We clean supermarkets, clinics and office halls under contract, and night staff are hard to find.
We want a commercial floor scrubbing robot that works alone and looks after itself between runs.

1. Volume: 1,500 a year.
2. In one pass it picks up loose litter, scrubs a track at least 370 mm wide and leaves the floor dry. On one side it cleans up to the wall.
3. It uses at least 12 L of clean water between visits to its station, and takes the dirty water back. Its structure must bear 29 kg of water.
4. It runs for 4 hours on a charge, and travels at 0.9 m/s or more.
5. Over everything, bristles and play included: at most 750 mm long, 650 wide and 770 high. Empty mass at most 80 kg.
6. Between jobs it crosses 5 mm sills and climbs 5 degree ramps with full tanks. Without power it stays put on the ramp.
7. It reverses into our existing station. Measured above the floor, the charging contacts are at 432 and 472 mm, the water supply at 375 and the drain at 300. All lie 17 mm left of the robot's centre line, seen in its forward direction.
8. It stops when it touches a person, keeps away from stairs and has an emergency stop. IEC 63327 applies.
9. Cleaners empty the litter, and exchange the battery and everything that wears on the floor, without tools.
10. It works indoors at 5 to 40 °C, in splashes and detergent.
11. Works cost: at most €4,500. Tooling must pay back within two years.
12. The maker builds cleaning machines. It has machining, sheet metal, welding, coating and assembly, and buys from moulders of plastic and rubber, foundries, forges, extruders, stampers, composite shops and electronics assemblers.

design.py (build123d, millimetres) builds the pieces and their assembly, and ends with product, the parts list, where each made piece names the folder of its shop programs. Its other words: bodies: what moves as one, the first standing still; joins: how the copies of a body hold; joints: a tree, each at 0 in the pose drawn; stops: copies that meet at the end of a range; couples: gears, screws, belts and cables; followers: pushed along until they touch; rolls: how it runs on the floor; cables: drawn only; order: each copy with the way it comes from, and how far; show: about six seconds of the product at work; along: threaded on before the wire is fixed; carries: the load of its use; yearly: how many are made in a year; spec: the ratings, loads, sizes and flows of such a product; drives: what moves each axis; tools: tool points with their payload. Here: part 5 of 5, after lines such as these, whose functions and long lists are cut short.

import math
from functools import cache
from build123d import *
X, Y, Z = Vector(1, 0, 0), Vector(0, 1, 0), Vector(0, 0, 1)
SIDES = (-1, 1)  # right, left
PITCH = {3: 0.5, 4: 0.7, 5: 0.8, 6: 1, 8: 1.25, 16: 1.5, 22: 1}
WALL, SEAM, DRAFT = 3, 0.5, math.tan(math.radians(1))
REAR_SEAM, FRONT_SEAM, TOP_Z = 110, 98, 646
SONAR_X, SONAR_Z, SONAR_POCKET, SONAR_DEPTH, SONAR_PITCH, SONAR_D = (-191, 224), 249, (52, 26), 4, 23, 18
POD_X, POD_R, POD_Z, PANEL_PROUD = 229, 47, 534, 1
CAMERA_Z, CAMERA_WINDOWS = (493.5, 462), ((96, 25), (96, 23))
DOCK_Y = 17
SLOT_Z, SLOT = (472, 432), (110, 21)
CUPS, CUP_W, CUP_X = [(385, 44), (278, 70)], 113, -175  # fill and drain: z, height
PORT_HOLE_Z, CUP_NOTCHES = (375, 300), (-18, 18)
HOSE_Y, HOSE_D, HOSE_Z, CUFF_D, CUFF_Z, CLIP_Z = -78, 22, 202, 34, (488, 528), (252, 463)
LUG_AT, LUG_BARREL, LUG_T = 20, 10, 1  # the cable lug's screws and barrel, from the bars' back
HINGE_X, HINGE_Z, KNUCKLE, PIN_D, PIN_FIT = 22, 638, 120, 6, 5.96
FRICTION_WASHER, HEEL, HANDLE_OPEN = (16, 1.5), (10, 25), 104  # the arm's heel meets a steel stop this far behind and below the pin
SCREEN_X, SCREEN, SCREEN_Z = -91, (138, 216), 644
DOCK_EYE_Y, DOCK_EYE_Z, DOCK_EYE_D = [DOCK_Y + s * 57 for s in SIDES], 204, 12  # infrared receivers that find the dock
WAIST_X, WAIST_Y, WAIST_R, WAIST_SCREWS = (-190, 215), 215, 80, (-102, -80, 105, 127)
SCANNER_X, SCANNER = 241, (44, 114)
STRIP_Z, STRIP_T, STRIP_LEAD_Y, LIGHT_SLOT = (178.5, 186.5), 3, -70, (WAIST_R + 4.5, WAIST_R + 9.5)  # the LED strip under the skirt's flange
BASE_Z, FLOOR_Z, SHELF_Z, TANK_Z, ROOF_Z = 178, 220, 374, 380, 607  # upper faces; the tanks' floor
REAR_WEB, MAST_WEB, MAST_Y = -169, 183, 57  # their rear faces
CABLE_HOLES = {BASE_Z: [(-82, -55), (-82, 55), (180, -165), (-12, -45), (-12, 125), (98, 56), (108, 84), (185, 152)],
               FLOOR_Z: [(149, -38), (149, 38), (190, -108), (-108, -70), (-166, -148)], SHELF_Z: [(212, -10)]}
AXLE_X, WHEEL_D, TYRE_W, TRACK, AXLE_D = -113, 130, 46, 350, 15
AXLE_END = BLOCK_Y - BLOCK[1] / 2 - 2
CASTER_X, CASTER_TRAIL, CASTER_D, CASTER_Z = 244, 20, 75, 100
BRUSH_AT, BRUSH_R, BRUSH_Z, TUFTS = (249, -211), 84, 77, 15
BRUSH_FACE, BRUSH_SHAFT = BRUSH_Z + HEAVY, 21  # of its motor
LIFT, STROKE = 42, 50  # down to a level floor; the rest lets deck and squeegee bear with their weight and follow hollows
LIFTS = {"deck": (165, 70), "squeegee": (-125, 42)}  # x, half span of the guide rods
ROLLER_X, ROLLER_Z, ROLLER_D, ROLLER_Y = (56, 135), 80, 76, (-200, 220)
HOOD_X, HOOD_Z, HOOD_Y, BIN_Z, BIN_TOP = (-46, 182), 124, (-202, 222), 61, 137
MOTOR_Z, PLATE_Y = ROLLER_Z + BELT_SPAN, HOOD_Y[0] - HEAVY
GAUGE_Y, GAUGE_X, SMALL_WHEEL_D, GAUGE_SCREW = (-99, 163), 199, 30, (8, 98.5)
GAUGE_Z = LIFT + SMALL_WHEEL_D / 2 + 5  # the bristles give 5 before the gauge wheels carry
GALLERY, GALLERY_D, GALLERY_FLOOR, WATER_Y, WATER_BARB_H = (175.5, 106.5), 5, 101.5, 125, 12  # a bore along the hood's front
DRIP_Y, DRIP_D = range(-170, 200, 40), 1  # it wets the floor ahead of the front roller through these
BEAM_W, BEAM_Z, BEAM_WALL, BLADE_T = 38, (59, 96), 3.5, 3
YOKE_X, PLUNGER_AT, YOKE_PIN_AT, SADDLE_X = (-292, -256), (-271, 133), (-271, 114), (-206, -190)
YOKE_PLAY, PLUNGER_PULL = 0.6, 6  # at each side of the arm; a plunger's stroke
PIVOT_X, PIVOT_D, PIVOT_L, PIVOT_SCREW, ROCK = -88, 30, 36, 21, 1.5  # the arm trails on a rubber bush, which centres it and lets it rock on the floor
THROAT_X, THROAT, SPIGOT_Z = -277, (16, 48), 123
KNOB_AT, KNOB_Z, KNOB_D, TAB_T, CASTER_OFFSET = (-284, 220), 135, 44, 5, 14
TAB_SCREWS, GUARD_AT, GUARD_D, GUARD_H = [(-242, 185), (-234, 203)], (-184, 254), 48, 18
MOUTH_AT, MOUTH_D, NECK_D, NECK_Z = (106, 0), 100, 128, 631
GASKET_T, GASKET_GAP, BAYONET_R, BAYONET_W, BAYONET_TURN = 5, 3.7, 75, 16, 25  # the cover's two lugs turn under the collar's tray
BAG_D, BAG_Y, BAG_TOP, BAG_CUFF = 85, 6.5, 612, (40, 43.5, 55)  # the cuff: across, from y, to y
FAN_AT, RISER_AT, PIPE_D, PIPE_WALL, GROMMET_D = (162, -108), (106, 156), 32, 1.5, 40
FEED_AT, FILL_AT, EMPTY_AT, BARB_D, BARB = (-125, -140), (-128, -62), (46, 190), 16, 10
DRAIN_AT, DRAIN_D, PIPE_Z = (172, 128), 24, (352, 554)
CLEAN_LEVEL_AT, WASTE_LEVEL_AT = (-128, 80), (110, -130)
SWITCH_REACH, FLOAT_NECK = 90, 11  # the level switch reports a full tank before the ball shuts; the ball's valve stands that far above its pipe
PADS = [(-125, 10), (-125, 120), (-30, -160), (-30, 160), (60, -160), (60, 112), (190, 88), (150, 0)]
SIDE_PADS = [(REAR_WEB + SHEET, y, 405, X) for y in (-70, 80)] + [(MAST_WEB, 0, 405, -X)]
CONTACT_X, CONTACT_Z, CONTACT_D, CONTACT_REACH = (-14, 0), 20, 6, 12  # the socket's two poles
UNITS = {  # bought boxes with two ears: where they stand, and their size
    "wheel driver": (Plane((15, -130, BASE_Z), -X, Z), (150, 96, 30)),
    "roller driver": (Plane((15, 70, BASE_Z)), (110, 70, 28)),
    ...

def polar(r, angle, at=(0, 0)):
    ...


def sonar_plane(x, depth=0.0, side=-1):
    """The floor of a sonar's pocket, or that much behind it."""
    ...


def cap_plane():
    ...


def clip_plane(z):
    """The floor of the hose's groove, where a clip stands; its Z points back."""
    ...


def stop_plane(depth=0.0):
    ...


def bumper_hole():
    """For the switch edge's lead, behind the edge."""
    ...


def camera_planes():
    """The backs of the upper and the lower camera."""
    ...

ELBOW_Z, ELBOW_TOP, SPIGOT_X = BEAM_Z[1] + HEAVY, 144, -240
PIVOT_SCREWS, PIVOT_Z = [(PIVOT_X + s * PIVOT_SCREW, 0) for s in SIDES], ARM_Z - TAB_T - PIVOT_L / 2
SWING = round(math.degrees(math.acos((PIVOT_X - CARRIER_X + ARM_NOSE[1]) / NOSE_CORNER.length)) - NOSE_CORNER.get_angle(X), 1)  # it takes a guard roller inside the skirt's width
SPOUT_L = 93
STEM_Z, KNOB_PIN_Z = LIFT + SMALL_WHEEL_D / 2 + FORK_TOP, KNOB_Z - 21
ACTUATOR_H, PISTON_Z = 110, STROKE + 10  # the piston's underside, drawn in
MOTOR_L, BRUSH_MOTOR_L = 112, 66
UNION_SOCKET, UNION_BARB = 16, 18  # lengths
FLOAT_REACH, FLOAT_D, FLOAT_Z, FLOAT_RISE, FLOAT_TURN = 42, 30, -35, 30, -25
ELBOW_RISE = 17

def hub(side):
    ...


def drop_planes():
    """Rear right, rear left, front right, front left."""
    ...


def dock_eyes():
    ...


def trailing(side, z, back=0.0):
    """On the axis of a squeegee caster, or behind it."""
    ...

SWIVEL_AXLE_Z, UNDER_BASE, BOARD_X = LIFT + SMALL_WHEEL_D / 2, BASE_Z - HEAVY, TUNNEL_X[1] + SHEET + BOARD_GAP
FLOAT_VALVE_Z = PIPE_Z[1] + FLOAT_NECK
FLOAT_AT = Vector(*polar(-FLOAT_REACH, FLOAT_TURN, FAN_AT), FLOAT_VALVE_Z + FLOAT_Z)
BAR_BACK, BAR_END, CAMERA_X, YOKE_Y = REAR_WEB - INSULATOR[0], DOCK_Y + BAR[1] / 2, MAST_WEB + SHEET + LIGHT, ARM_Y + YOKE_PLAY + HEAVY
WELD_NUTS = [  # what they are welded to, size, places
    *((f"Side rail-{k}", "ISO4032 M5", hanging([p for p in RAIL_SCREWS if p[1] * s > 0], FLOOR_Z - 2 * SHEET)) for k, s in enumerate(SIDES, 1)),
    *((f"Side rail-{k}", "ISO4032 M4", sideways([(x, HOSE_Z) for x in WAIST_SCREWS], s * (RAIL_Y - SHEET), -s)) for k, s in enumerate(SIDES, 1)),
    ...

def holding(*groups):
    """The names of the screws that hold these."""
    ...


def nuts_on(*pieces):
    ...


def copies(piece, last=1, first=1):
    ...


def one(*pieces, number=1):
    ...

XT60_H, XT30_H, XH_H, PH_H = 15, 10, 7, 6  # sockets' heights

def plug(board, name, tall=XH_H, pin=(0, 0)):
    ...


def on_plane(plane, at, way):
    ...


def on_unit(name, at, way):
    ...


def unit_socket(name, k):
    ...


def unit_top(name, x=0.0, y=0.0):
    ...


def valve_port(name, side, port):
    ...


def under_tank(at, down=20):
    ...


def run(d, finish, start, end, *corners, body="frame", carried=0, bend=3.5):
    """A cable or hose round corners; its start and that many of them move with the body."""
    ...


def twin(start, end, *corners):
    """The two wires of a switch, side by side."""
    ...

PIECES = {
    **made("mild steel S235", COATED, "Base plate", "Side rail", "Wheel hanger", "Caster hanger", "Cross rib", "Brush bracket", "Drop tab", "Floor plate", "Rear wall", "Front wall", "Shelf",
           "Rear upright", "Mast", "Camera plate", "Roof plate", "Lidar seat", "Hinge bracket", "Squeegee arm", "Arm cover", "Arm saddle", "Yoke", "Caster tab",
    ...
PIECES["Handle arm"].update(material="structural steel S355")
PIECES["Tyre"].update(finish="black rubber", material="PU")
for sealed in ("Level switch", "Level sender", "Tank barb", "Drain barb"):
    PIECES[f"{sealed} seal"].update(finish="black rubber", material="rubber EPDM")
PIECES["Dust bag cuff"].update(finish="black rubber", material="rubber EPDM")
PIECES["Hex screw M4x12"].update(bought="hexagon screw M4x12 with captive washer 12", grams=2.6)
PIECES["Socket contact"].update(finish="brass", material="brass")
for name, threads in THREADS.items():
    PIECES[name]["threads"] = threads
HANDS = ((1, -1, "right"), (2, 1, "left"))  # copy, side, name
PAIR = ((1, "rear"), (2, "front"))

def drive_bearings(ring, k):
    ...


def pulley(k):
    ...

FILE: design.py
BODIES = {
    "frame": one("Base plate"),
    **{f"{hand} wheel": one("Hub rotor", "Tyre", number=k) for k, _, hand in HANDS},
    "caster fork": one("Caster fork"),
    "caster wheels": one("Caster wheels"),
    "side brush": one("Brush motor shaft", "Side brush") + ["Thumb screw-5"],
    **{f"{name} lift": one("Actuator rod", "Lift pin", number=k) for k, name in enumerate(LIFTS, 1)},
    "deck": one("Deck hood", "Drive plate", "Idler plate", "Belt cover", "Litter bin", "Deck lug", "Water barb")
    + [c for piece in ("Guide rod", "Bearing housing", "Bearing retainer", "Idler stub", "Roller motor", "Belt", "Gauge fork") for c in copies(piece, 2)]
    + copies("Bearing outer ring", 4) + copies("Bearing inner ring", 6, 5) + copies("Deck screw", 2)
    + holding("deck rods", "deck lug", "gallery -1", "gallery 1", "gauge wheels", "drive plate", "stubs", "housings", "roller motors", "belt cover"),
    **{f"{name} roller": one("Roller brush", "Drive shaft", "Dog pin", number=k) + pulley(k) + drive_bearings("inner", k) + [f"Bearing outer ring-{4 + k}"] for k, name in PAIR},
    **{f"{name} motor": [f"Roller motor shaft-{k}"] + pulley(k + 2) for k, name in PAIR},
    **{f"{hand} gauge wheel": [f"Gauge wheel-{k}"] for k, _, hand in HANDS},
    "squeegee": one("Carrier", "Squeegee lug", "Pivot sleeve") + copies("Guide rod", 4, 3) + holding("arm rods", "arm lug", "pivot") + nuts_on("Carrier-1"),
    "arm": one("Squeegee arm", "Arm cover", "Arm saddle", "Arm tongue", "Pivot bush", "Nose cover") + holding("nose", "pivot bush"),
    "beam": one("Yoke", "Suction elbow", "Squeegee beam", "Blade holder", "Rear blade", "Front blade")
    + copies("Insert", 4) + copies("Thumb screw", 4) + [c for piece in ("Index plunger", "Yoke pin", "End blade", "Caster tab", "Guard hub") for c in copies(piece, 2)]
    + holding("beam", "elbow", "tabs", "guards") + nuts_on("Yoke-1", *copies("Caster tab", 2)),
    **{f"{hand} plunger": [f"Plunger pin-{k}"] for k, _, hand in HANDS},
    **{f"{hand} height": one("Swivel stem", "Star knob", "Knob pin", number=k) for k, _, hand in HANDS},
    **{f"{hand} swivel": [f"Swivel fork-{k}"] for k, _, hand in HANDS},
    **{f"{hand} trailing wheel": [f"Swivel wheel-{k}"] for k, _, hand in HANDS},
    **{f"{hand} guard": [f"Guard roller-{k}"] for k, _, hand in HANDS},
    "float": one("Float ball"),
    "lid": one("Lid"),
    "handle": one("Handle top", "Handle tray", "Touchscreen") + [c for piece in ("Handle foot", "Handle arm", "Hinge pin") for c in copies(piece, 2)]
    + holding("handle") + nuts_on(*copies("Handle arm", 2)),
}


def joint(name, on, at, axis, kind="hinge", **more):
    return {"name": name, "type": kind, "on": on, "moves": name, "at": list(at), "axis": list(axis), **more}


OPEN, HEIGHT_RANGE = 106.5, [360 * mm / PITCH[8] for mm in (-6, 6)]
JOINTS = [
    *(joint(f"{hand} wheel", "frame", hub(s).position, Y) for _, s, hand in HANDS),
    joint("caster fork", "frame", (CASTER_X, 0, CASTER_Z - 12), Z),
    joint("caster wheels", "caster fork", (CASTER_X - CASTER_TRAIL, 0, CASTER_D / 2), Y),
    joint("side brush", "frame", (*BRUSH_AT, BRUSH_FACE), Z),
    *(joint(name + part, "frame", (x, 0, BASE_Z), -Z, "slide", range=[0, STROKE]) for name, (x, _) in LIFTS.items() for part in (" lift", "")),
    *(joint(f"{name} {what}", "deck", (x, PLATE_Y, z), Y) for x, (_, name) in zip(ROLLER_X, PAIR) for what, z in (("roller", ROLLER_Z), ("motor", MOTOR_Z))),
    *(joint(f"{hand} gauge wheel", "deck", (GAUGE_X, y, GAUGE_Z), Y) for y, (_, _, hand) in zip(GAUGE_Y, HANDS)),
    joint("arm", "squeegee", (PIVOT_X, 0, PIVOT_Z), Z, "ball", range={"tilt": [-ROCK, ROCK], "lean": [-ROCK, ROCK], "turn": [-SWING, SWING]}, holds_by=one("Pivot bush", "Pivot sleeve")),
    joint("beam", "arm", (PLUNGER_AT[0], 0, PLUNGER_AT[1]), -Z, "slide", range=[0, LIFT], comes_out=True, after={f"{hand} plunger": PLUNGER_PULL for _, _, hand in HANDS},
          holds_by=one("Plunger pin", "Squeegee arm")),
    *(joint(f"{hand} plunger", "beam", (PLUNGER_AT[0], s * YOKE_Y, PLUNGER_AT[1]), Y * s, "slide", range=[0, PLUNGER_PULL], holds_by=one("Index plunger", "Plunger pin", number=k)) for k, s, hand in HANDS),
    *(joint(f"{hand} height", "beam", trailing(s, BEAM_Z[1]), Z, "screw", pitch=PITCH[8], range=HEIGHT_RANGE) for _, s, hand in HANDS),
    *(joint(f"{hand} swivel", f"{hand} height", trailing(s, STEM_Z), Z) for _, s, hand in HANDS),
    *(joint(f"{hand} trailing wheel", f"{hand} swivel", trailing(s, SWIVEL_AXLE_Z, CASTER_OFFSET), Y) for _, s, hand in HANDS),
    *(joint(f"{hand} guard", "beam", (GUARD_AT[0], s * GUARD_AT[1], BEAM_Z[1] + 8), Z) for _, s, hand in HANDS),
    joint("float", "frame", FLOAT_AT, Z, "slide", range=[0, FLOAT_RISE], holds_by="load"),
    joint("lid", "frame", (HINGE_X, 0, HINGE_Z), -Y, range=[0, OPEN], holds_by=["Friction washer-3", "Lid-1"]),
    joint("handle", "frame", (HINGE_X, 0, HINGE_Z), Y, range=[0, HANDLE_OPEN], holds_by=["Friction washer-1", "Handle top-1"]),
]


def joined(how, first, others):
    return [[first, other, how] for other in others]


LOW_BUSHES, HIGH_BUSHES = len(CABLE_HOLES[BASE_Z]), len(CABLE_HOLES[BASE_Z] + CABLE_HOLES[FLOOR_Z])
BUSHES = {"Base plate-1": copies("Cable bush", LOW_BUSHES) + one("Hose bush"), "Floor plate-1": copies("Cable bush", HIGH_BUSHES, LOW_BUSHES + 1) + copies("Hose bush", 3, 2),
          "Shelf-1": [f"Cable bush-{HIGH_BUSHES + 1}"]}
SIDE_PAD_NAMES = copies("Side pad", len(SIDE_PADS))

JOINS = [
    # MIG fillet and plug welds, before the powder coat; the nuts are tacked
    *joined("weld", "Base plate-1", copies("Side rail", 2) + copies("Wheel hanger", 2) + copies("Drop tab", 4) + copies("Hatch striker", 2) + copies("Caster rib", 2)
            + one("Caster hanger", "Cross rib", "Brush bracket")),
    *joined("weld", "Caster hanger-1", copies("Caster rib", 2)),
    *([piece, nut, "weld"] for k, (piece, _, _) in enumerate(WELD_NUTS) for nut in holding(k)),
    *joined("weld", "Floor plate-1", one("Rear wall", "Front wall")),
    *joined("weld", "Shelf-1", one("Rear upright", "Mast")),
    *joined("weld", "Roof plate-1", one("Lidar seat") + copies("Hinge bracket", 2) + copies("Handle stop", 2)),
    *joined("weld", "Squeegee arm-1", one("Arm cover", "Arm saddle", "Arm tongue")),
    *joined("press", "Yoke-1", copies("Yoke pin", 2)), *joined("glue", "Blade holder-1", copies("End blade", 2)),
    *joined("press", "Front wall-1", copies("Standoff", 8)),
    *joined("press", "Blade holder-1", copies("Insert", 4)),  # set with heat
    *joined("clamp", "Squeegee beam-1", one("Rear blade", "Front blade")),  # wedged by the holder as its four screws draw it up
    *(one(a, b, number=k) + ["press"] for k in (1, 2) for a, b in (("Actuator rod", "Lift pin"), ("Drive shaft", "Dog pin"), ("Swivel stem", "Knob pin"), ("Tank grommet", "Standpipe"))),
    *(j for k in (1, 2) for j in joined("press", f"Drive shaft-{k}", drive_bearings("inner", k))),
    *([f"Roller brush-{k}", f"Bearing outer ring-{4 + k}", "press"] for k in (1, 2)),
    *joined("press", "Waste tank-1", copies("Tank grommet", 2) + one("Level switch seal", "Drain barb seal") + ["Tank barb seal-3"]),
    *joined("press", "Clean tank-1", copies("Tank barb seal", 2) + one("Level sender seal", "Filler neck")), ["Filler neck-1", "Filler plug-1", "press"],
    *joined("press", "Tank grommet-4", one("Vacuum fan", "Standpipe")), ["Float filter-1", "Float valve-1", "press"], ["Drain hose-1", "Drain union-1", "press"],
    *joined("press", "Tank grommet-3", one("Floor plate", "Exhaust pipe")), *joined("press", "Exhaust sleeve-1", one("Vacuum fan", "Exhaust pipe")),
    *(j for plate, names in BUSHES.items() for j in joined("press", plate, names)),
    ["Standpipe-1", "Float valve-1", "glue"], *joined("glue", "Pipe elbow-1", ["Standpipe-2", "Spout-1"]), ["Exhaust pipe-1", "Pipe elbow-2", "glue"],  # solvent cement
    ["Dust bag cuff-1", "Spout-1", "press"], ["Dust bag cuff-1", "Dust bag-1", "sew"], ["Cover gasket-1", "Tank cover-1", "glue"],
    ["Cover gasket-1", "Waste tank-1", "rests"],  # held down by the cover's bayonet lugs
    *joined("glue", "Shelf-1", copies("Tank pad", len(PADS)) + copies("Edge trim", 2)), *joined("glue", "Rear upright-1", SIDE_PAD_NAMES[:2]), ["Mast-1", SIDE_PAD_NAMES[2], "glue"],
    ["LED strip-1", "Waist ring-1", "glue"], *joined("glue", "Waist ring-1", copies("Dock sensor", 2)),
    *joined("glue", "Handle tray-1", copies("Handle foot", 2) + copies("Handle arm", 2)),  # the arms lie in forks, and the handle's top shuts them in
    *([f"Hinge bracket-{k}", f"Friction washer-{k + n}", "glue"] for k in (1, 2) for n in (0, 2)),
    ["Port frame-1", "Rear panel-1", "glue"],
    *joined("snap", "Rear panel-1", copies("Hose clip", 2)), *joined("clamp", "Drain hose-1", copies("Hose clip", 2)),
    *joined("glue", "Right shell-1", copies("Sonar", 2)), *joined("glue", "Left shell-1", copies("Sonar", 4, 3)), ["Round cap-1", "Right shell-1", "snap"],
    *joined("glue", "Battery door-1", copies("Magnet", 2)), *joined("magnet", "Battery-1", copies("Magnet", 2)),
    *joined("glue", "Roller hatch-1", copies("Magnet", 4, 3)), *([f"Magnet-{k + 2}", f"Hatch striker-{k}", "magnet"] for k in (1, 2)),
    ["Litter bin-1", "Deck hood-1", "rests"],
    *([f"Light guide-{k}", f"{part} skirt-1", "glue"] for k, part in enumerate(("Left", "Rear", "Rear", "Front"), 1)),
    *joined("glue", "Bumper edge-1", one("Front skirt", "Left skirt")),  # for the belts, these three come off forward as one
    ["Touchscreen-1", "Handle top-1", "glue"],
]


def put(names, way=None, travel=60, **more):
    return {"put": list(names), **({"from": list(way), "travel": travel} if way else {}), **more}


def screw_in(group, way, travel=45):
    return put(holding(group), way, travel)


def weld_nuts(*pieces):
    return [put(holding(k), Plane(places[0]).z_dir, 12) for k, (piece, _, places) in enumerate(WELD_NUTS) if piece in pieces]


def group(name, way, travel, *steps, **more):
    """Built aside, then put in as one."""
    return [{"group": name, "steps": list(steps)}, put([f"@{name}"], way, travel, **more)]


def through_mouth(at, lift):
    """The way out of the waste tank."""
    return [[0, 0, lift], [MOUTH_AT[0] - at[0], MOUTH_AT[1] - at[1], 0], [0, 0, 120]]


def bearing(k):
    return one("Bearing outer ring", "Bearing inner ring", number=k)


ORDER = [
    put(one("Base plate")), put(copies("Side rail", 2), Z), *weld_nuts(*copies("Side rail", 2)),
    put(one("Cross rib"), -Z, 120), put(copies("Caster rib", 2), -Z, 120),
    put(copies("Wheel hanger", 2) + one("Caster hanger", "Brush bracket"), -Z, 120), put(copies("Drop tab", 4) + copies("Hatch striker", 2), -Z, 120),
    put(BUSHES["Base plate-1"][:-1], Z), put(one("Hose bush"), -Z, 130),
    put(copies("Axle block", 2), -Z), screw_in("axle blocks", -Z, 50), screw_in("axle block nuts", Z, 20),
    *(put(one("Hub stator", "Hub rotor", "Tyre", number=k), Y * s, 160) for k, s, _ in HANDS), screw_in("axles", -Z),
    put(one("Caster plate", "Caster fork", "Caster wheels"), -Z), screw_in("caster", -Z, 100), screw_in("caster nuts", Z, 20),
    put(one("Brush motor", "Brush motor shaft"), path=[[0, 0, 22], [80, 0, 0]]), screw_in("brush motor", -Z),
    *(step for k, plane in enumerate(drop_planes(), 1) for step in (put([f"Drop sensor-{k}"], plane.z_dir), screw_in(f"drop sensor {k}", plane.z_dir))),
    put(copies("Linear bush", 4), Z), screw_in("bushes", Z, 70),
    *(put(one("Actuator", "Actuator rod", number=k), Z) for k in (1, 2)), screw_in("actuators", -Z),
    put(one("Wheel driver", "Roller driver", "Drain union", "Waist lidar"), Z), screw_in("drivers", Z), screw_in("scanner", Z),
    *group("waist", Z, 130, put(one("Waist ring")), put(copies("Dock sensor", 2), X, 20)), *(screw_in(f"waist {s}", Y * s) for s in SIDES), put(one("LED strip"), in_place="wound"),
    *group("floor", Z, 100, put(one("Floor plate")), put(one("Rear wall", "Front wall"), Z), *weld_nuts(*one("Floor plate", "Rear wall", "Front wall")), put(copies("Standoff", 8), -X, 20),
           put(BUSHES["Floor plate-1"] + ["Tank grommet-3"], Z, 170)), screw_in("rails", Z),
    put(one("Contactor", "Pump", "Water valve", "Drain valve"), Z, 170), put(one("Battery socket") + copies("Socket contact", 2), Z, 170), screw_in("floor units", Z, 170),
    put(one("Computer"), -X, 160), screw_in("computer", -X, 160),
    put(one("Drip roof"), X, 30), screw_in("drip roof", X, 15), put(one("Power board", "Control board"), path=[[8, 0, 0], [0, 300, 0]]), screw_in("boards", X, 15),
    {"group": "contacts", "steps": [put(one("Insulator")), put(copies("Charging bar", 4), -X), screw_in("bars", X), put(copies("Cable lug", 2), Y), screw_in("lugs", Y)]},
    {"group": "cameras", "steps": [put(one("Camera plate")), *(step for k, plane in enumerate(camera_planes(), 1) for step in (put([f"Depth camera-{k}"], plane.z_dir), screw_in(f"camera {k}", -plane.z_dir)))]},
    {"group": "fan", "steps": [put(one("Vacuum fan")), put(["Tank grommet-4"], Z)]},
    *group("shelf", None, 0, put(one("Shelf")), put(one("Rear upright", "Mast"), Z), *weld_nuts(*one("Rear upright", "Mast")), put(["@fan"], -Z), screw_in("fan", Z), put(one("Exhaust sleeve"), -Z),
           put(copies("Tank pad", len(PADS)) + BUSHES["Shelf-1"], Z), put(SIDE_PAD_NAMES[:2], X), put(SIDE_PAD_NAMES[2:], -X), put(["Edge trim-1"], -X), put(["Edge trim-2"], Y),
           put(["@contacts"], -X), screw_in("insulator", -X), path=[[0, 0, 4], [22, 0, 0], [0, 0, 130]]), screw_in("shelf", Z),
    put(one("Exhaust pipe"), -Z, 165), put(["Pipe elbow-2"], path=[[0, 0, -12], [-90, 0, 0], [0, 0, -120]]),
    {"group": "float", "steps": [put(one("Float valve", "Float ball")), put(one("Float filter"), -Z)]},
    *group("waste tank", None, 0, put(one("Waste tank")), put(copies("Tank grommet", 2), -Z), put(["Standpipe-2"], -Z, 200),
           put(one("Drain barb", "Drain barb seal"), -Z), put(one("Tank barb", "Tank barb seal", number=3), -Z), put(one("Level switch", "Level switch seal"), Z, SWITCH_REACH + 10),
           put(["@float"], path=through_mouth(polar(-FLOAT_REACH / 2, FLOAT_TURN, FAN_AT), 1)), put(["Standpipe-1"], -Z, 200),  # the pipe is pushed up into the valve's socket
           put(one("Pipe elbow"), path=through_mouth(RISER_AT, 8)),
           put(one("Spout"), path=[[0, MOUTH_AT[1] - RISER_AT[1] + 20 + SPOUT_L / 2, 0], [0, 0, 120]]), path=[[0, 0, 33], [-70, 0, 0], [0, 0, 300]]),
    *group("clean tank", Z, 290, put(one("Clean tank")), *(put(one("Tank barb", "Tank barb seal", number=k), -Z) for k in (1, 2)), put(one("Level sender", "Level sender seal"), -Z, 210)),
    *group("roof", Z, 80, put(one("Roof plate")), put(one("Lidar seat") + copies("Hinge bracket", 2), Z), put(copies("Handle stop", 2), Z), *weld_nuts("Roof plate-1")), screw_in("mast", Z),
    put(["@cameras"], X), screw_in("camera plate", X), put(one("Front panel"), X, 120),
    *group("rear panel", -X, 100, put(one("Rear panel")), put(one("Port frame"), X), put(one("Port coupling", "Drain spout"), X), put(copies("Port coupling nut", 2), -X),
           put(copies("Hose clip", 2), clip_plane(0).z_dir)), screw_in("rear panel", -X),
    *(step for k, s, hand in HANDS for step in group(
        f"{hand} shell", Y * s, 170, put([f"{hand.title()} shell-1"]), *(put([f"Sonar-{2 * k - 1 + n}"], -sonar_plane(x, side=s).z_dir, 30) for n, x in enumerate(SONAR_X)),
        *[put(one("Round cap"), cap_plane().z_dir, 30)] * (s < 0))),
    screw_in("shell", -Z, 70), put(one("Band"), Z, 200),
    *group("collar", Z, 200, put(one("Collar")), put(one("Stop button"), stop_plane().z_dir), put(one("Stop button nut"), -stop_plane().z_dir)), screw_in("roof", Z), screw_in("tray", Z),
    put(one("Pod cap"), Z), put(one("Top lidar"), Z), screw_in("lidar", Z),
    {"group": "drive end", "steps": [
        put(one("Drive plate")), put(copies("Bearing housing", 2), -Y), *(put(bearing(k), -Y) for k in (1, 2, 3, 4)), put(copies("Bearing retainer", 2), -Y), screw_in("housings", -Y),
        *(step for k in (1, 2) for step in (put([f"Drive shaft-{k}"], Y), put([f"Dog pin-{k}"], X, 25), put(one("Roller motor", "Roller motor shaft", number=k), Y))), screw_in("roller motors", -Y),
        put(copies("Pulley", 2) + copies("Motor pulley", 2), -Y), screw_in("pulleys", X, 15), screw_in("pulleys across", Z, 15),
        put(copies("Belt", 2), in_place="wound")]},  # looped round the flanged pulley and slid onto the plain one; a straight key then reaches the motor's screws beside it
    *({"group": f"{name} roller", "steps": [put([f"Roller brush-{k}"]), put(bearing(4 + k), Y)]} for k, name in PAIR),
    {"group": "idler end", "steps": [put(one("Idler plate")), put(copies("Idler stub", 2), -Y), screw_in("stubs", Y)]},
    put(copies("Guide rod", 4), -Z, 170),  # they stand in their bushes while their screws are tightened, and so find their own spacing
    *group("deck", -Z, 170, put(one("Deck hood")), put(one("Water barb", "Deck lug"), Z), screw_in("deck lug", Z), *(screw_in(f"gallery {s}", Y * s) for s in SIDES),
           *(put(one("Gauge fork", "Gauge wheel", number=k), X) for k in (1, 2)), screw_in("gauge wheels", X),
           put(["@drive end"], -Y, 130), screw_in("drive plate", -Y), put(one("Belt cover"), -Y), screw_in("belt cover", -Y)),
    screw_in("deck rods", -Z), put(["Lift pin-1"], -X, 100),
    *group("carrier", -Z, 170, put(one("Carrier")), *weld_nuts("Carrier-1"), put(one("Squeegee lug"), Z), screw_in("arm lug", Z)),
    screw_in("arm rods", -Z), put(["Lift pin-2"], -X, 130),
    *group("arm", -Z, 170, put(one("Squeegee arm")), put(one("Arm cover", "Arm saddle"), Z), put(one("Arm tongue"), -Z), put(one("Pivot bush", "Pivot sleeve"), Z), screw_in("pivot bush", Z)),
    screw_in("pivot", -Z, 60),
    *group("rear skirt", -X, 200, put(one("Rear skirt")), put(copies("Light guide", 3, 2), Z)),
    *group("left skirt", (X + Y).normalized(), 200, put(one("Left skirt")), put(one("Light guide"), Z)),
    *group("front skirt", None, 0, put(one("Front skirt")), put(["Light guide-4"], Z), path=[[60, 0, 0], [150, -150, 0]]),
    screw_in("skirt", -Z, 110), put(one("Bumper edge"), X, 220),
    put(one("Side brush"), -Z), put(["Thumb screw-5"], -Z, 45),
    *(put([f"@{name} roller"], Y, 480) for _, name in PAIR), put(["@idler end"], Y), put(copies("Deck screw", 2), Y, 45),  # through the hatch, as in service
    put(one("Litter bin"), path=[[0, 0, 2], [0, 480, 0]]),
    {"group": "holder", "steps": [put(one("Blade holder")), put(copies("Insert", 4), Z), put(one("Rear blade"), -X), put(one("Front blade"), X), put(copies("End blade", 2), -Z)]},
    {"group": "yoke", "steps": [put(one("Yoke")), *weld_nuts("Yoke-1"), *(put([f"Yoke pin-{k}"], Y * s, 20) for k, s, _ in HANDS)]},
    *({"group": f"tab {k}", "steps": [put([f"Caster tab-{k}"]), *weld_nuts(f"Caster tab-{k}")]} for k in (1, 2)),
    *group("squeegee", -Z, 70, put(one("Squeegee beam")), put(["@holder"], -Z), put(copies("Thumb screw", 4), Z),
           put(["@yoke"], Z), screw_in("beam", Z, 60), put(one("Suction elbow"), Z), screw_in("elbow", Z, 60), put(["@tab 1", "@tab 2"], Z), screw_in("tabs", Z),
           *(put(one("Swivel stem", "Swivel fork", "Swivel wheel", number=k), -Z) for k in (1, 2)), put(copies("Star knob", 2), Z), put(copies("Knob pin", 2), -X, 35),
           put(copies("Guard roller", 2), Z), put(copies("Guard hub", 2), Z), screw_in("guards", Z)),
    *(put(one("Index plunger", "Plunger pin", number=k), Y * s) for k, s, _ in HANDS), put(one("Nose cover"), -X), screw_in("nose", -X),
    put(one("Drain hose", "Hose cap"), -X),
    put(one("Battery"), -Y, 380), put(one("Battery screw"), Z, 20),
    *group("door", -Y, 60, put(one("Battery door")), put(copies("Magnet", 2), Y)),
    *group("hatch", Y, 60, put(one("Roller hatch")), put(copies("Magnet", 4, 3), -Y)),
    put(one("Filler neck"), Z), put(one("Filler plug"), Z), put(one("Dust bag", "Dust bag cuff"), path=[[0, -2 * BAG_Y, 0], [0, 0, 260]]),
    *group("tank cover", Z, 60, put(one("Tank cover")), put(one("Cover gasket"), -Z),
           turn={"at": [*MOUTH_AT, NECK_Z], "axis": [0, 0, 1], "angle": BAYONET_TURN}),
    *(put([f"Friction washer-{k + n}"], Y * s * (n - 1), 20) for k, s, _ in HANDS for n in (0, 2)),
    *({"group": f"handle arm {k}", "steps": [put([f"Handle arm-{k}"]), *weld_nuts(f"Handle arm-{k}")]} for k in (1, 2)),
    {"group": "tray", "steps": [put(one("Handle tray")), put(["@handle arm 1", "@handle arm 2"], Z), put(copies("Handle foot", 2), -Z)]},
    *group("handle", Z, 60, put(one("Handle top")), put(one("Touchscreen"), -Z), put(["@tray"], -Z), screw_in("handle", -Z)),
    put(one("Lid"), Z), *(put([f"Hinge pin-{k}"], path=[[0, s * 24, 0], [0, 0, -2], [0, s * 50.5, 0], [-14, 0, 0], [0, 0, 40]]) for k, s, _ in HANDS),
]

# Rails:
#   25.6 V, 40 A  battery (60 A fuse, main switch) - socket - power board; charged with 15 A from the bars through a relay and a 20 A fuse
#   25.6 V drives  precharged, then through the contactor: wheel driver 30 A, roller driver 15 A, fan 15 A, control board's outputs 4 A
#   25.6 V logic, 5 A  from the battery or, past a flat one, from the dock; it stays on after a stop, and feeds 5 V 1 A (control board: sensors)
#                      and 12 V 3 A (power board: computer, and from it screen, lidars and cameras), which the controller shuts off before the battery is flat
# The wheel driver runs both hub motors, reads their encoders and lifts their brakes; the roller driver runs both roller motors; they and the battery are on CAN,
# which has 120 ohms on the control board and in the roller driver. A resettable fuse of 0.75 A guards the side brush's motor in a jam.
# The control board runs both lifts (H-bridges), side brush, pump, valves and lights (MOSFETs) and the fan's speed, and reads bumper, sonars, drop and dock sensors and tank levels.
# Its CAN, bumper and level leads end in JST PH plugs, which do not mate with the JST XH sockets that carry 5 V or 25.6 V.
# The contactor's coil lies between the stop button's two contacts, and behind a MOSFET that a pressed or broken bumper turns off without the controller.
# To back off what it has touched, the controller can bridge that MOSFET for three seconds at a time.
# The two large hoses are corrugated and bend tighter than three diameters. Hose clamps and cable ties are left out
BLACK, RED, GREY, BLUE_WIRE, HOSE, TUBE = "black rubber", "#b3261e rubber", "#7c8084 rubber", "#2c5aa0 rubber", "#202022 rubber", "#c9d6dc rubber"
CABLES = [
    run(36, HOSE, ((SPIGOT_X, 0, SPIGOT_Z), X), ((*RISER_AT, PIPE_Z[0]), -Z),  # suction, a stretch hose
        (-225, 0, 123), (-189, 20, 107), (-170, 55, 124), (-153, 93, 226), (-110, 109, 287), (-79, 161, 306), (71, 168, 307), (106, 156, 332), body="beam", carried=1, bend=1.2),
    run(HOSE_D, HOSE, on_unit("drain union", (0, -UNITS["drain union"][1][1] / 2 - UNION_BARB, HOSE_Z - BASE_Z), -Y), under_tank(DRAIN_AT),  # waste tank to the drain union
        (-134, -78, 202), (-27, -10, 190), (72, -3, 193), (121, 38, 191), (192, 32, 191), (188, 108, 206), (172, 128, 270), bend=2),
    run(13, TUBE, ((CUP_X + 9.5, DOCK_Y, PORT_HOLE_Z[0] - 24), -Z), under_tank(FILL_AT),  # dock to the clean tank
        (-166, 17, 309), (-128, -62, 305), bend=3.2),
    run(13, TUBE, under_tank(EMPTY_AT), valve_port("drain valve", 1, BARB),  # waste tank to the drain valve
        (46, 190, 277), (14, 166, 231), bend=3.2),
    run(13, TUBE, valve_port("drain valve", -1, BARB), ((CUP_X + 9.5, DOCK_Y + 24, PORT_HOLE_Z[1]), Y),  # drain valve to the dock
        (-87, 166, 231), (-164, 102, 330), (-166, 51, 300), bend=2.5),
    run(13, TUBE, under_tank(FEED_AT), unit_top("pump", 30, -12),  # clean tank to the pump
        (-125, -140, 351), (-116, -112, 275), bend=3.2),
    run(8, TUBE, unit_top("pump", 30, 12), valve_port("water valve", 1, 6),  # pump to the water valve
        (-140, -100, 296), (-164, -43, 294), (-170, -57, 229)),
    run(8, TUBE, ((GALLERY[0], WATER_Y, HOOD_Z + WATER_BARB_H), Z), valve_port("water valve", -1, 6),  # water to the deck's gallery
        (176, 125, 165), (0, 135, 156), (-31, 115, 203), (-39, 100, 212), (-61, -46, 210), (-139, -150, 187), (-160, -158, 201), (-170, -146, 229), body="deck", carried=1, bend=3.2),
    run(3, BLACK, plug("control", "lights"), ((WAIST_X[1], STRIP_LEAD_Y, sum(STRIP_Z) / 2 + 1), -X),  # lights
        (133, -48, 250), (183, -113, 225), (206, -70, 184)),
    run(7, BLACK, ((AXLE_X, -AXLE_END, WHEEL_D / 2), Y), unit_socket("wheel driver", 4),  # right wheel: phases, Hall sensors, encoder, brake
        (-113, -77, 65), (-83, -51, 185), (-42, -56, 189)),
    run(7, BLACK, ((AXLE_X, AXLE_END, WHEEL_D / 2), -Y), unit_socket("wheel driver", 3),  # left wheel: phases, Hall sensors, encoder, brake
        (-113, 76, 65), (-86, 58, 169), (-16, -31, 159), (-13, -56, 189)),
    run(6, BLACK, ((ROLLER_X[0], HOOD_Y[0] + MOTOR_L, MOTOR_Z), Y), unit_socket("roller driver", 2),  # rear roller motor
        (56, -87, 150), (45, 10, 144), (93, 59, 151), (103, 52, 186), (59, 5, 200), (28, 15, 188), body="deck"),
    run(6, BLACK, ((ROLLER_X[1], HOOD_Y[0] + MOTOR_L, MOTOR_Z), Y), unit_socket("roller driver", 3),  # front roller motor
        (135, -81, 150), (91, 11, 145), (109, 91, 156), (107, 81, 203), (96, 17, 180), (53, 8, 188), body="deck"),
    run(5.5, RED, on_unit("socket", (CONTACT_X[0], 12, CONTACT_Z), Y), plug("power", "battery", XT60_H, (-3.6, 0)),  # battery, 6 mm2
        (6, 167, 240), (151, 131, 229), (156, 66, 300)),
    run(5.5, BLACK, on_unit("socket", (CONTACT_X[1], 12, CONTACT_Z), Y), plug("power", "battery", XT60_H, (3.6, 0)),
        (20, 157, 240), (122, 153, 264), (159, 91, 292), (146, 74, 300)),
    run(5.5, RED, plug("power", "contactor", XT60_H, (0, 3.6)), unit_top("contactor", 10),  # contactor, 6 mm2
        (159, 50, 293), (126, -121, 311), (185, -165, 278)),
    run(5.5, RED, plug("power", "contactor", XT60_H, (0, -3.6)), unit_top("contactor", -10),
        (154, 50, 285), (157, 3, 294), (127, -113, 301), (165, -165, 279)),
    run(7, BLACK, plug("power", "wheels", XT60_H), unit_socket("wheel driver", 0),  # wheel driver, 2 x 4 mm2
        (172, 54, 242), (145, 26, 205), (143, -24, 195), (121, -32, 196), (72, -67, 189)),
    run(6, BLACK, plug("power", "rollers", XT30_H), unit_socket("roller driver", 1),  # roller driver, 2 x 2.5 mm2
        (137, 76, 242), (178, 102, 227), (165, 87, 196), (29, 6, 201), (2, 18, 188)),
    run(6, BLACK, plug("power", "fan", XT30_H), ((FAN_AT[0] + 27, FAN_AT[1], 291), X),  # fan, 2 x 2.5 mm2
        (156, 94, 246), (144, -7, 276), (167, -50, 271), (214, -82, 274), (207, -108, 294)),
    run(4, RED, plug("power", "charger", XT30_H, (2.5, 0)), ((BAR_BACK - LUG_BARREL, BAR_END + 10, SLOT_Z[0]), Y),  # charging bars, 2.5 mm2
        (146, 58, 341), (144, 136, 298), (-180, 180, 369), (-187, 90, 472)),
    run(4, BLACK, plug("power", "charger", XT30_H, (-2.5, 0)), ((BAR_BACK - LUG_BARREL, BAR_END + 10, SLOT_Z[1]), Y),
        (155, 52, 337), (116, 207, 364), (-178, 172, 368), (-187, 86, 432)),
    run(6, BLACK, plug("power", "link", XT30_H), plug("control", "link", XT30_H),  # supply of the control board
        (143, 125, 262), (174, 77, 291), (145, 19, 335)),
    run(4, GREY, plug("power", "signals"), plug("control", "signals"),  # signals between the boards
        (145, 60, 350), (145, -16, 350)),
    run(4, BLACK, plug("power", "computer", XT30_H), unit_socket("computer", 0),  # computer, 12 V
        (139, 124, 316), (154, 150, 298), (-75, 145, 233), (-84, -68, 267)),
    run(3, BLACK, plug("power", "coil"), on_unit("contactor", (0, 17, 14), Y),  # contactor's coil
        (138, 125, 302), (145, -25, 253), (175, -145, 234)),
    *twin(plug("power", "stop"), on_plane(stop_plane(), (9.5, 0, -18), X),  # stop button: a pair of cores for each contact
        (137, 125, 290), (146, 141, 297), (99, 183, 328), (-185, 124, 367), (-173, 56, 548), (-178, 16, 588)),
    run(4, BLUE_WIRE, ((SCREEN_X + 45, 10, SCREEN_Z - 15), X), unit_socket("computer", 1),  # screen: 12 V and Ethernet
        (-36, 10, 629), (9, 64, 638), (10, 96, 601), (13, 193, 598), (3, 230, 365), (-74, 139, 319), (-80, -71, 263), (-84, -83, 271), body="handle", carried=2),
    run(4, BLUE_WIRE, ((POD_X, 0, TOP_Z + WALL), -Z), unit_socket("computer", 2),  # top lidar: 12 V and Ethernet
        (229, 0, 613), (190, -61, 473), (213, -8, 382), (216, -91, 246), (185, -110, 210), (77, -89, 214), (-102, -75, 210), (-111, -77, 223), (-84, -97, 274)),
    run(3.5, BLACK, on_plane(camera_planes()[0], (45, 0, 9), X), unit_socket("computer", 3),  # cameras, USB
        (197, 54, 495), (200, 62, 478), (214, -5, 378), (142, 40, 209), (-68, -59, 213), (-102, -67, 210), (-115, -77, 226), (-84, -112, 272)),
    run(3.5, BLACK, ((MAST_WEB + 14, -45, CAMERA_Z[1]), -Y), unit_socket("computer", 4),
        (197, -69, 462), (221, -5, 364), (204, -107, 231), (182, -114, 205), (69, -73, 201), (-94, -68, 197), (-106, -74, 223), (-84, -127, 272)),
    run(3.5, BLACK, ((SCANNER_X - 19, 0, HOSE_Z), -X), unit_socket("computer", 5),  # waist lidar, USB
        (218, 0, 202), (166, 17, 196), (-104, -64, 204), (-114, -72, 236), (-84, -141, 270)),
    run(3.5, GREY, plug("control", "computer", PH_H), unit_socket("computer", 6),  # CAN to the computer
        (144, 20, 314), (145, 40, 265), (143, 42, 203), (-77, -74, 208), (-104, -67, 211), (-105, -71, 229), (-86, -105, 249), (-84, -156, 269)),
    run(3.5, GREY, plug("control", "drivers", PH_H), unit_socket("wheel driver", 1),  # CAN to the wheel driver
        (137, 7, 242), (151, -35, 222), (112, -47, 183), (43, -69, 189)),
    run(3.5, GREY, unit_socket("wheel driver", 2), unit_socket("roller driver", 0),  # and on to the roller driver
        (15, -58, 189), (-7, -10, 205), (-23, 27, 188)),
    run(3.5, GREY, plug("control", "battery", PH_H), on_unit("socket", (18, 12, 20), Y),  # CAN to the battery
        (141, 6, 354), (129, 137, 268), (38, 152, 240)),
    run(4, BLACK, plug("control", "deck"), ((LIFTS["deck"][0] + 15, 0, BASE_Z + ACTUATOR_H), Z),  # deck lift
        (135, -48, 340), (180, 0, 297)),
    run(4, BLACK, plug("control", "squeegee"), ((LIFTS["squeegee"][0] - 15, 0, BASE_Z + ACTUATOR_H), Z),  # squeegee lift
        (142, -48, 323), (142, 136, 321), (-65, 157, 282), (-127, 14, 309), (-140, 0, 297)),
    run(3.5, BLACK, plug("control", "brush"), ((*BRUSH_AT, BRUSH_FACE + BRUSH_MOTOR_L), Z),  # side brush
        (160, -48, 309), (200, -109, 239), (190, -116, 210), (175, -158, 183), (193, -165, 165), (249, -211, 160)),
    run(3, BLACK, plug("control", "pump"), on_unit("pump", (-45, 0, 20), -X),  # pump
        (133, -48, 299), (148, -65, 287), (190, -111, 231), (188, -117, 207), (56, -135, 211), (-160, -140, 209), (-161, -157, 226), (-146, -200, 237), (-128, -197, 240)),
    run(3, BLACK, plug("control", "water valve"), unit_top("water valve"),  # water valve
        (142, -48, 289), (148, -37, 197), (-56, -58, 212), (-105, -68, 205), (-145, -85, 284), (-170, -100, 273)),
    run(3, BLACK, plug("control", "drain valve"), unit_top("drain valve"),  # drain valve
        (139, -48, 279), (134, 137, 283), (-40, 166, 280)),
    run(3, GREY, plug("control", "fan"), ((FAN_AT[0], FAN_AT[1] + 27, 291), Y),  # fan's speed
        (133, -48, 269), (162, -74, 294)),
    *twin((bumper_hole()[0][0], Y), plug("control", "bumper", PH_H),  # bumper
        (142, -252, 86), (190, -203, 127), (179, -162, 184), (192, -76, 239), (155, -48, 259)),
    run(3, GREY, plug("control", "sonar 1"), on_plane(sonar_plane(SONAR_X[0], WALL, -1), (0, 0, -12), -Z),  # sonars
        (148, -35, 242), (152, -46, 210), (-66, -80, 200), (-162, -140, 210), (-168, -174, 249)),
    run(3, GREY, plug("control", "sonar 2"), on_plane(sonar_plane(SONAR_X[1], WALL, -1), (0, 0, -12), -Z),
        (160, -20, 242), (207, -187, 249)),
    run(3, GREY, plug("control", "sonar 3"), on_plane(sonar_plane(SONAR_X[0], WALL, 1), (0, 0, -12), -Z),
        (139, 20, 300), (136, 140, 311), (-172, 178, 249)),
    run(3, GREY, plug("control", "sonar 4"), on_plane(sonar_plane(SONAR_X[1], WALL, 1), (0, 0, -12), -Z),
        (160, 20, 285), (208, 188, 249)),
    run(3, GREY, plug("control", "drop 1"), on_plane(drop_planes()[0], (0, 14, 9), Y),  # drop sensors
        (133, -6, 242), (156, -30, 226), (147, -45, 208), (-60, -57, 193), (-106, -62, 156), (-208, -122, 171), (-202, -157, 168)),

    run(3, GREY, plug("control", "drop 2"), on_plane(drop_planes()[1], (0, 14, 9), Y),
        (158, 20, 271), (194, 81, 239), (165, 106, 211), (-39, 52, 209), (-110, 62, 155), (-208, 125, 171), (-202, 157, 168)),
    run(3, GREY, plug("control", "drop 3"), on_plane(drop_planes()[2], (0, 14, 9), Y),
        (136, -35, 350), (194, -103, 241), (198, -108, 214), (181, -159, 191), (192, -171, 158), (249, -151, 163), (261, -145, 167), (267, -118, 168)),
    run(3, GREY, plug("control", "drop 4"), on_plane(drop_planes()[3], (0, 14, 9), Y),
        (134, 20, 322), (201, 93, 245), (195, 130, 201), (192, 150, 179), (193, 157, 159), (237, 157, 159), (261, 145, 167), (267, 118, 168)),
    run(2.5, GREY, plug("control", "dock", pin=(-2, 0)), on_plane(dock_eyes()[0], (DOCK_EYE_D / 2 + 2, 0, -5), X),  # dock sensors
        (135, 0, 341), (150, -27, 247), (142, -35, 210), (73, -29, 212), (-130, -17, 201), (-182, -24, 204)),
    run(2.5, GREY, plug("control", "dock", pin=(2, 0)), on_plane(dock_eyes()[1], (-DOCK_EYE_D / 2 - 2, 0, -5), -X),
        (142, 4, 341), (154, 38, 260), (145, 45, 210), (96, 42, 214), (-128, 29, 201), (-182, 60, 204)),
    *twin(plug("control", "clean level", PH_H), under_tank(CLEAN_LEVEL_AT, 5),  # tank levels
        (139, 20, 260), (134, 143, 282), (-71, 140, 322), (-128, 80, 367)),
    *twin(plug("control", "waste level", PH_H), ((*WASTE_LEVEL_AT, ROOF_Z + 2), Z),
        (152, 20, 250), (174, 18, 309), (206, -5, 353), (211, -47, 457), (203, -82, 609), (110, -130, 621)),
]

product = {
    "name": "Commercial floor scrubbing robot",
    "yearly": 1500,
    "pieces": PIECES,
    "bodies": BODIES,
    "joins": JOINS,
    "joints": JOINTS,
    "couples": [{"follows": f"{name} motor", "drive": f"{name} roller", "between": one("Motor pulley", "Pulley", number=k), "belt": f"Belt-{k}"} for k, name in PAIR],
    "followers": [{"joint": name, "between": [f"{name.title()} lug-1", f"Lift pin-{k}"], "toward": 1} for k, name in enumerate(LIFTS, 1)],
    "stops": [{"joint": f"{hand} height", "at": at, "between": one(*pair, number=k)} for k, _, hand in HANDS for at, pair in zip(HEIGHT_RANGE, (("Star knob", "Thin nut M8"), ("Swivel stem", "Caster tab")))]
    + [{"joint": "lid", "at": 0, "between": one("Lid", "Collar")}, {"joint": "handle", "at": 0, "between": one("Handle foot", "Collar")}]
    + [{"joint": "lid", "at": OPEN, "between": one("Lid", "Handle top")}, {"joint": "handle", "at": HANDLE_OPEN, "between": one("Handle arm", "Handle stop")}]
    + [{"joint": "arm.turn", "at": s * SWING, "between": one("Squeegee arm", "Carrier")} for s in SIDES],
    "rolls": {"along": [1, 0, 0], "wheels": [["right wheel", "Tyre-1"], ["left wheel", "Tyre-2"], ["caster wheels", "Caster wheels-1"]]},
    "drives": [
        *({"joint": f"{hand} wheel", "by": one("Hub stator", "Hub rotor", number=k), "rated": 4, "peak": 11, "speed": 910, "brake": True} for k, _, hand in HANDS),
        *({"joint": f"{name} roller", "by": one("Roller motor", "Roller motor shaft", number=k), "rated": 2.2, "peak": 4.4, "speed": 1560} for k, name in PAIR),
        {"joint": "side brush", "by": one("Brush motor", "Brush motor shaft"), "rated": 0.8, "peak": 2, "speed": 720},
        *({"joint": f"{name} lift", "by": one("Actuator", "Actuator rod", number=k), "rated": force, "peak": force, "speed": 10, "brake": True}  # the screw locks itself
          for k, (name, force) in enumerate(zip(LIFTS, (500, 130)), 1)),  # its current limit holds the squeegee's to what fingers bear
    ],
    "cables": CABLES,
    "order": ORDER,
    "tools": [{"on": "Shelf-1", "at": [20, 0, (TANK_Z + ROOF_Z) / 2], "payload_kg": 29}],  # both tanks full
    "carries": [{"on": one("Clean tank", "Waste tank"), "newtons": 290}],
    "spec": {"size": [620, 550, 700], "grams": 70000, "volts": 25.6, "run_hours": 4, "flows": [
        {"of": "air", "in": [THROAT_X, 0, BEAM_Z[1] - 2], "out": [SPIGOT_X - 2, 0, SPIGOT_Z], "bore": 14},
        {"of": "air", "in": [*RISER_AT, PIPE_Z[0] + 2], "out": [RISER_AT[0], RISER_AT[1] - SPOUT_L - 18, PIPE_Z[1] + ELBOW_RISE], "bore": 24},
        {"of": "air", "in": [FLOAT_AT.X, FLOAT_AT.Y, FLOAT_VALVE_Z + 2], "out": [*FAN_AT, PIPE_Z[1] - 20], "bore": 18},
        {"of": "water", "in": [GALLERY[0], WATER_Y, HOOD_Z + WATER_BARB_H - 2], "out": [GALLERY[0], DRIP_Y[0], GALLERY[1]], "bore": 3}]},
    "show": [
        {"move": {"deck lift": LIFT, "squeegee lift": LIFT}, "seconds": 1.2},  # at work they go on to STROKE, and bristles and blades bend
        {"move": {"roll": 600, "rear roller": -1800, "front roller": 1800, "side brush": 900}, "seconds": 3, "steady": True},
        {"move": {"arm.turn": SWING - 1}, "seconds": 0.4},
        {"move": {"arm.turn": 0}, "seconds": 0.4},
        {"move": {"deck lift": 0, "squeegee lift": 0}, "seconds": 1},
        {"move": {"lid": 80}, "seconds": 0.8},
        {"move": {"lid": 0}, "seconds": 0.6},
        {"move": {"handle": 60}, "seconds": 0.8},
    ],
}
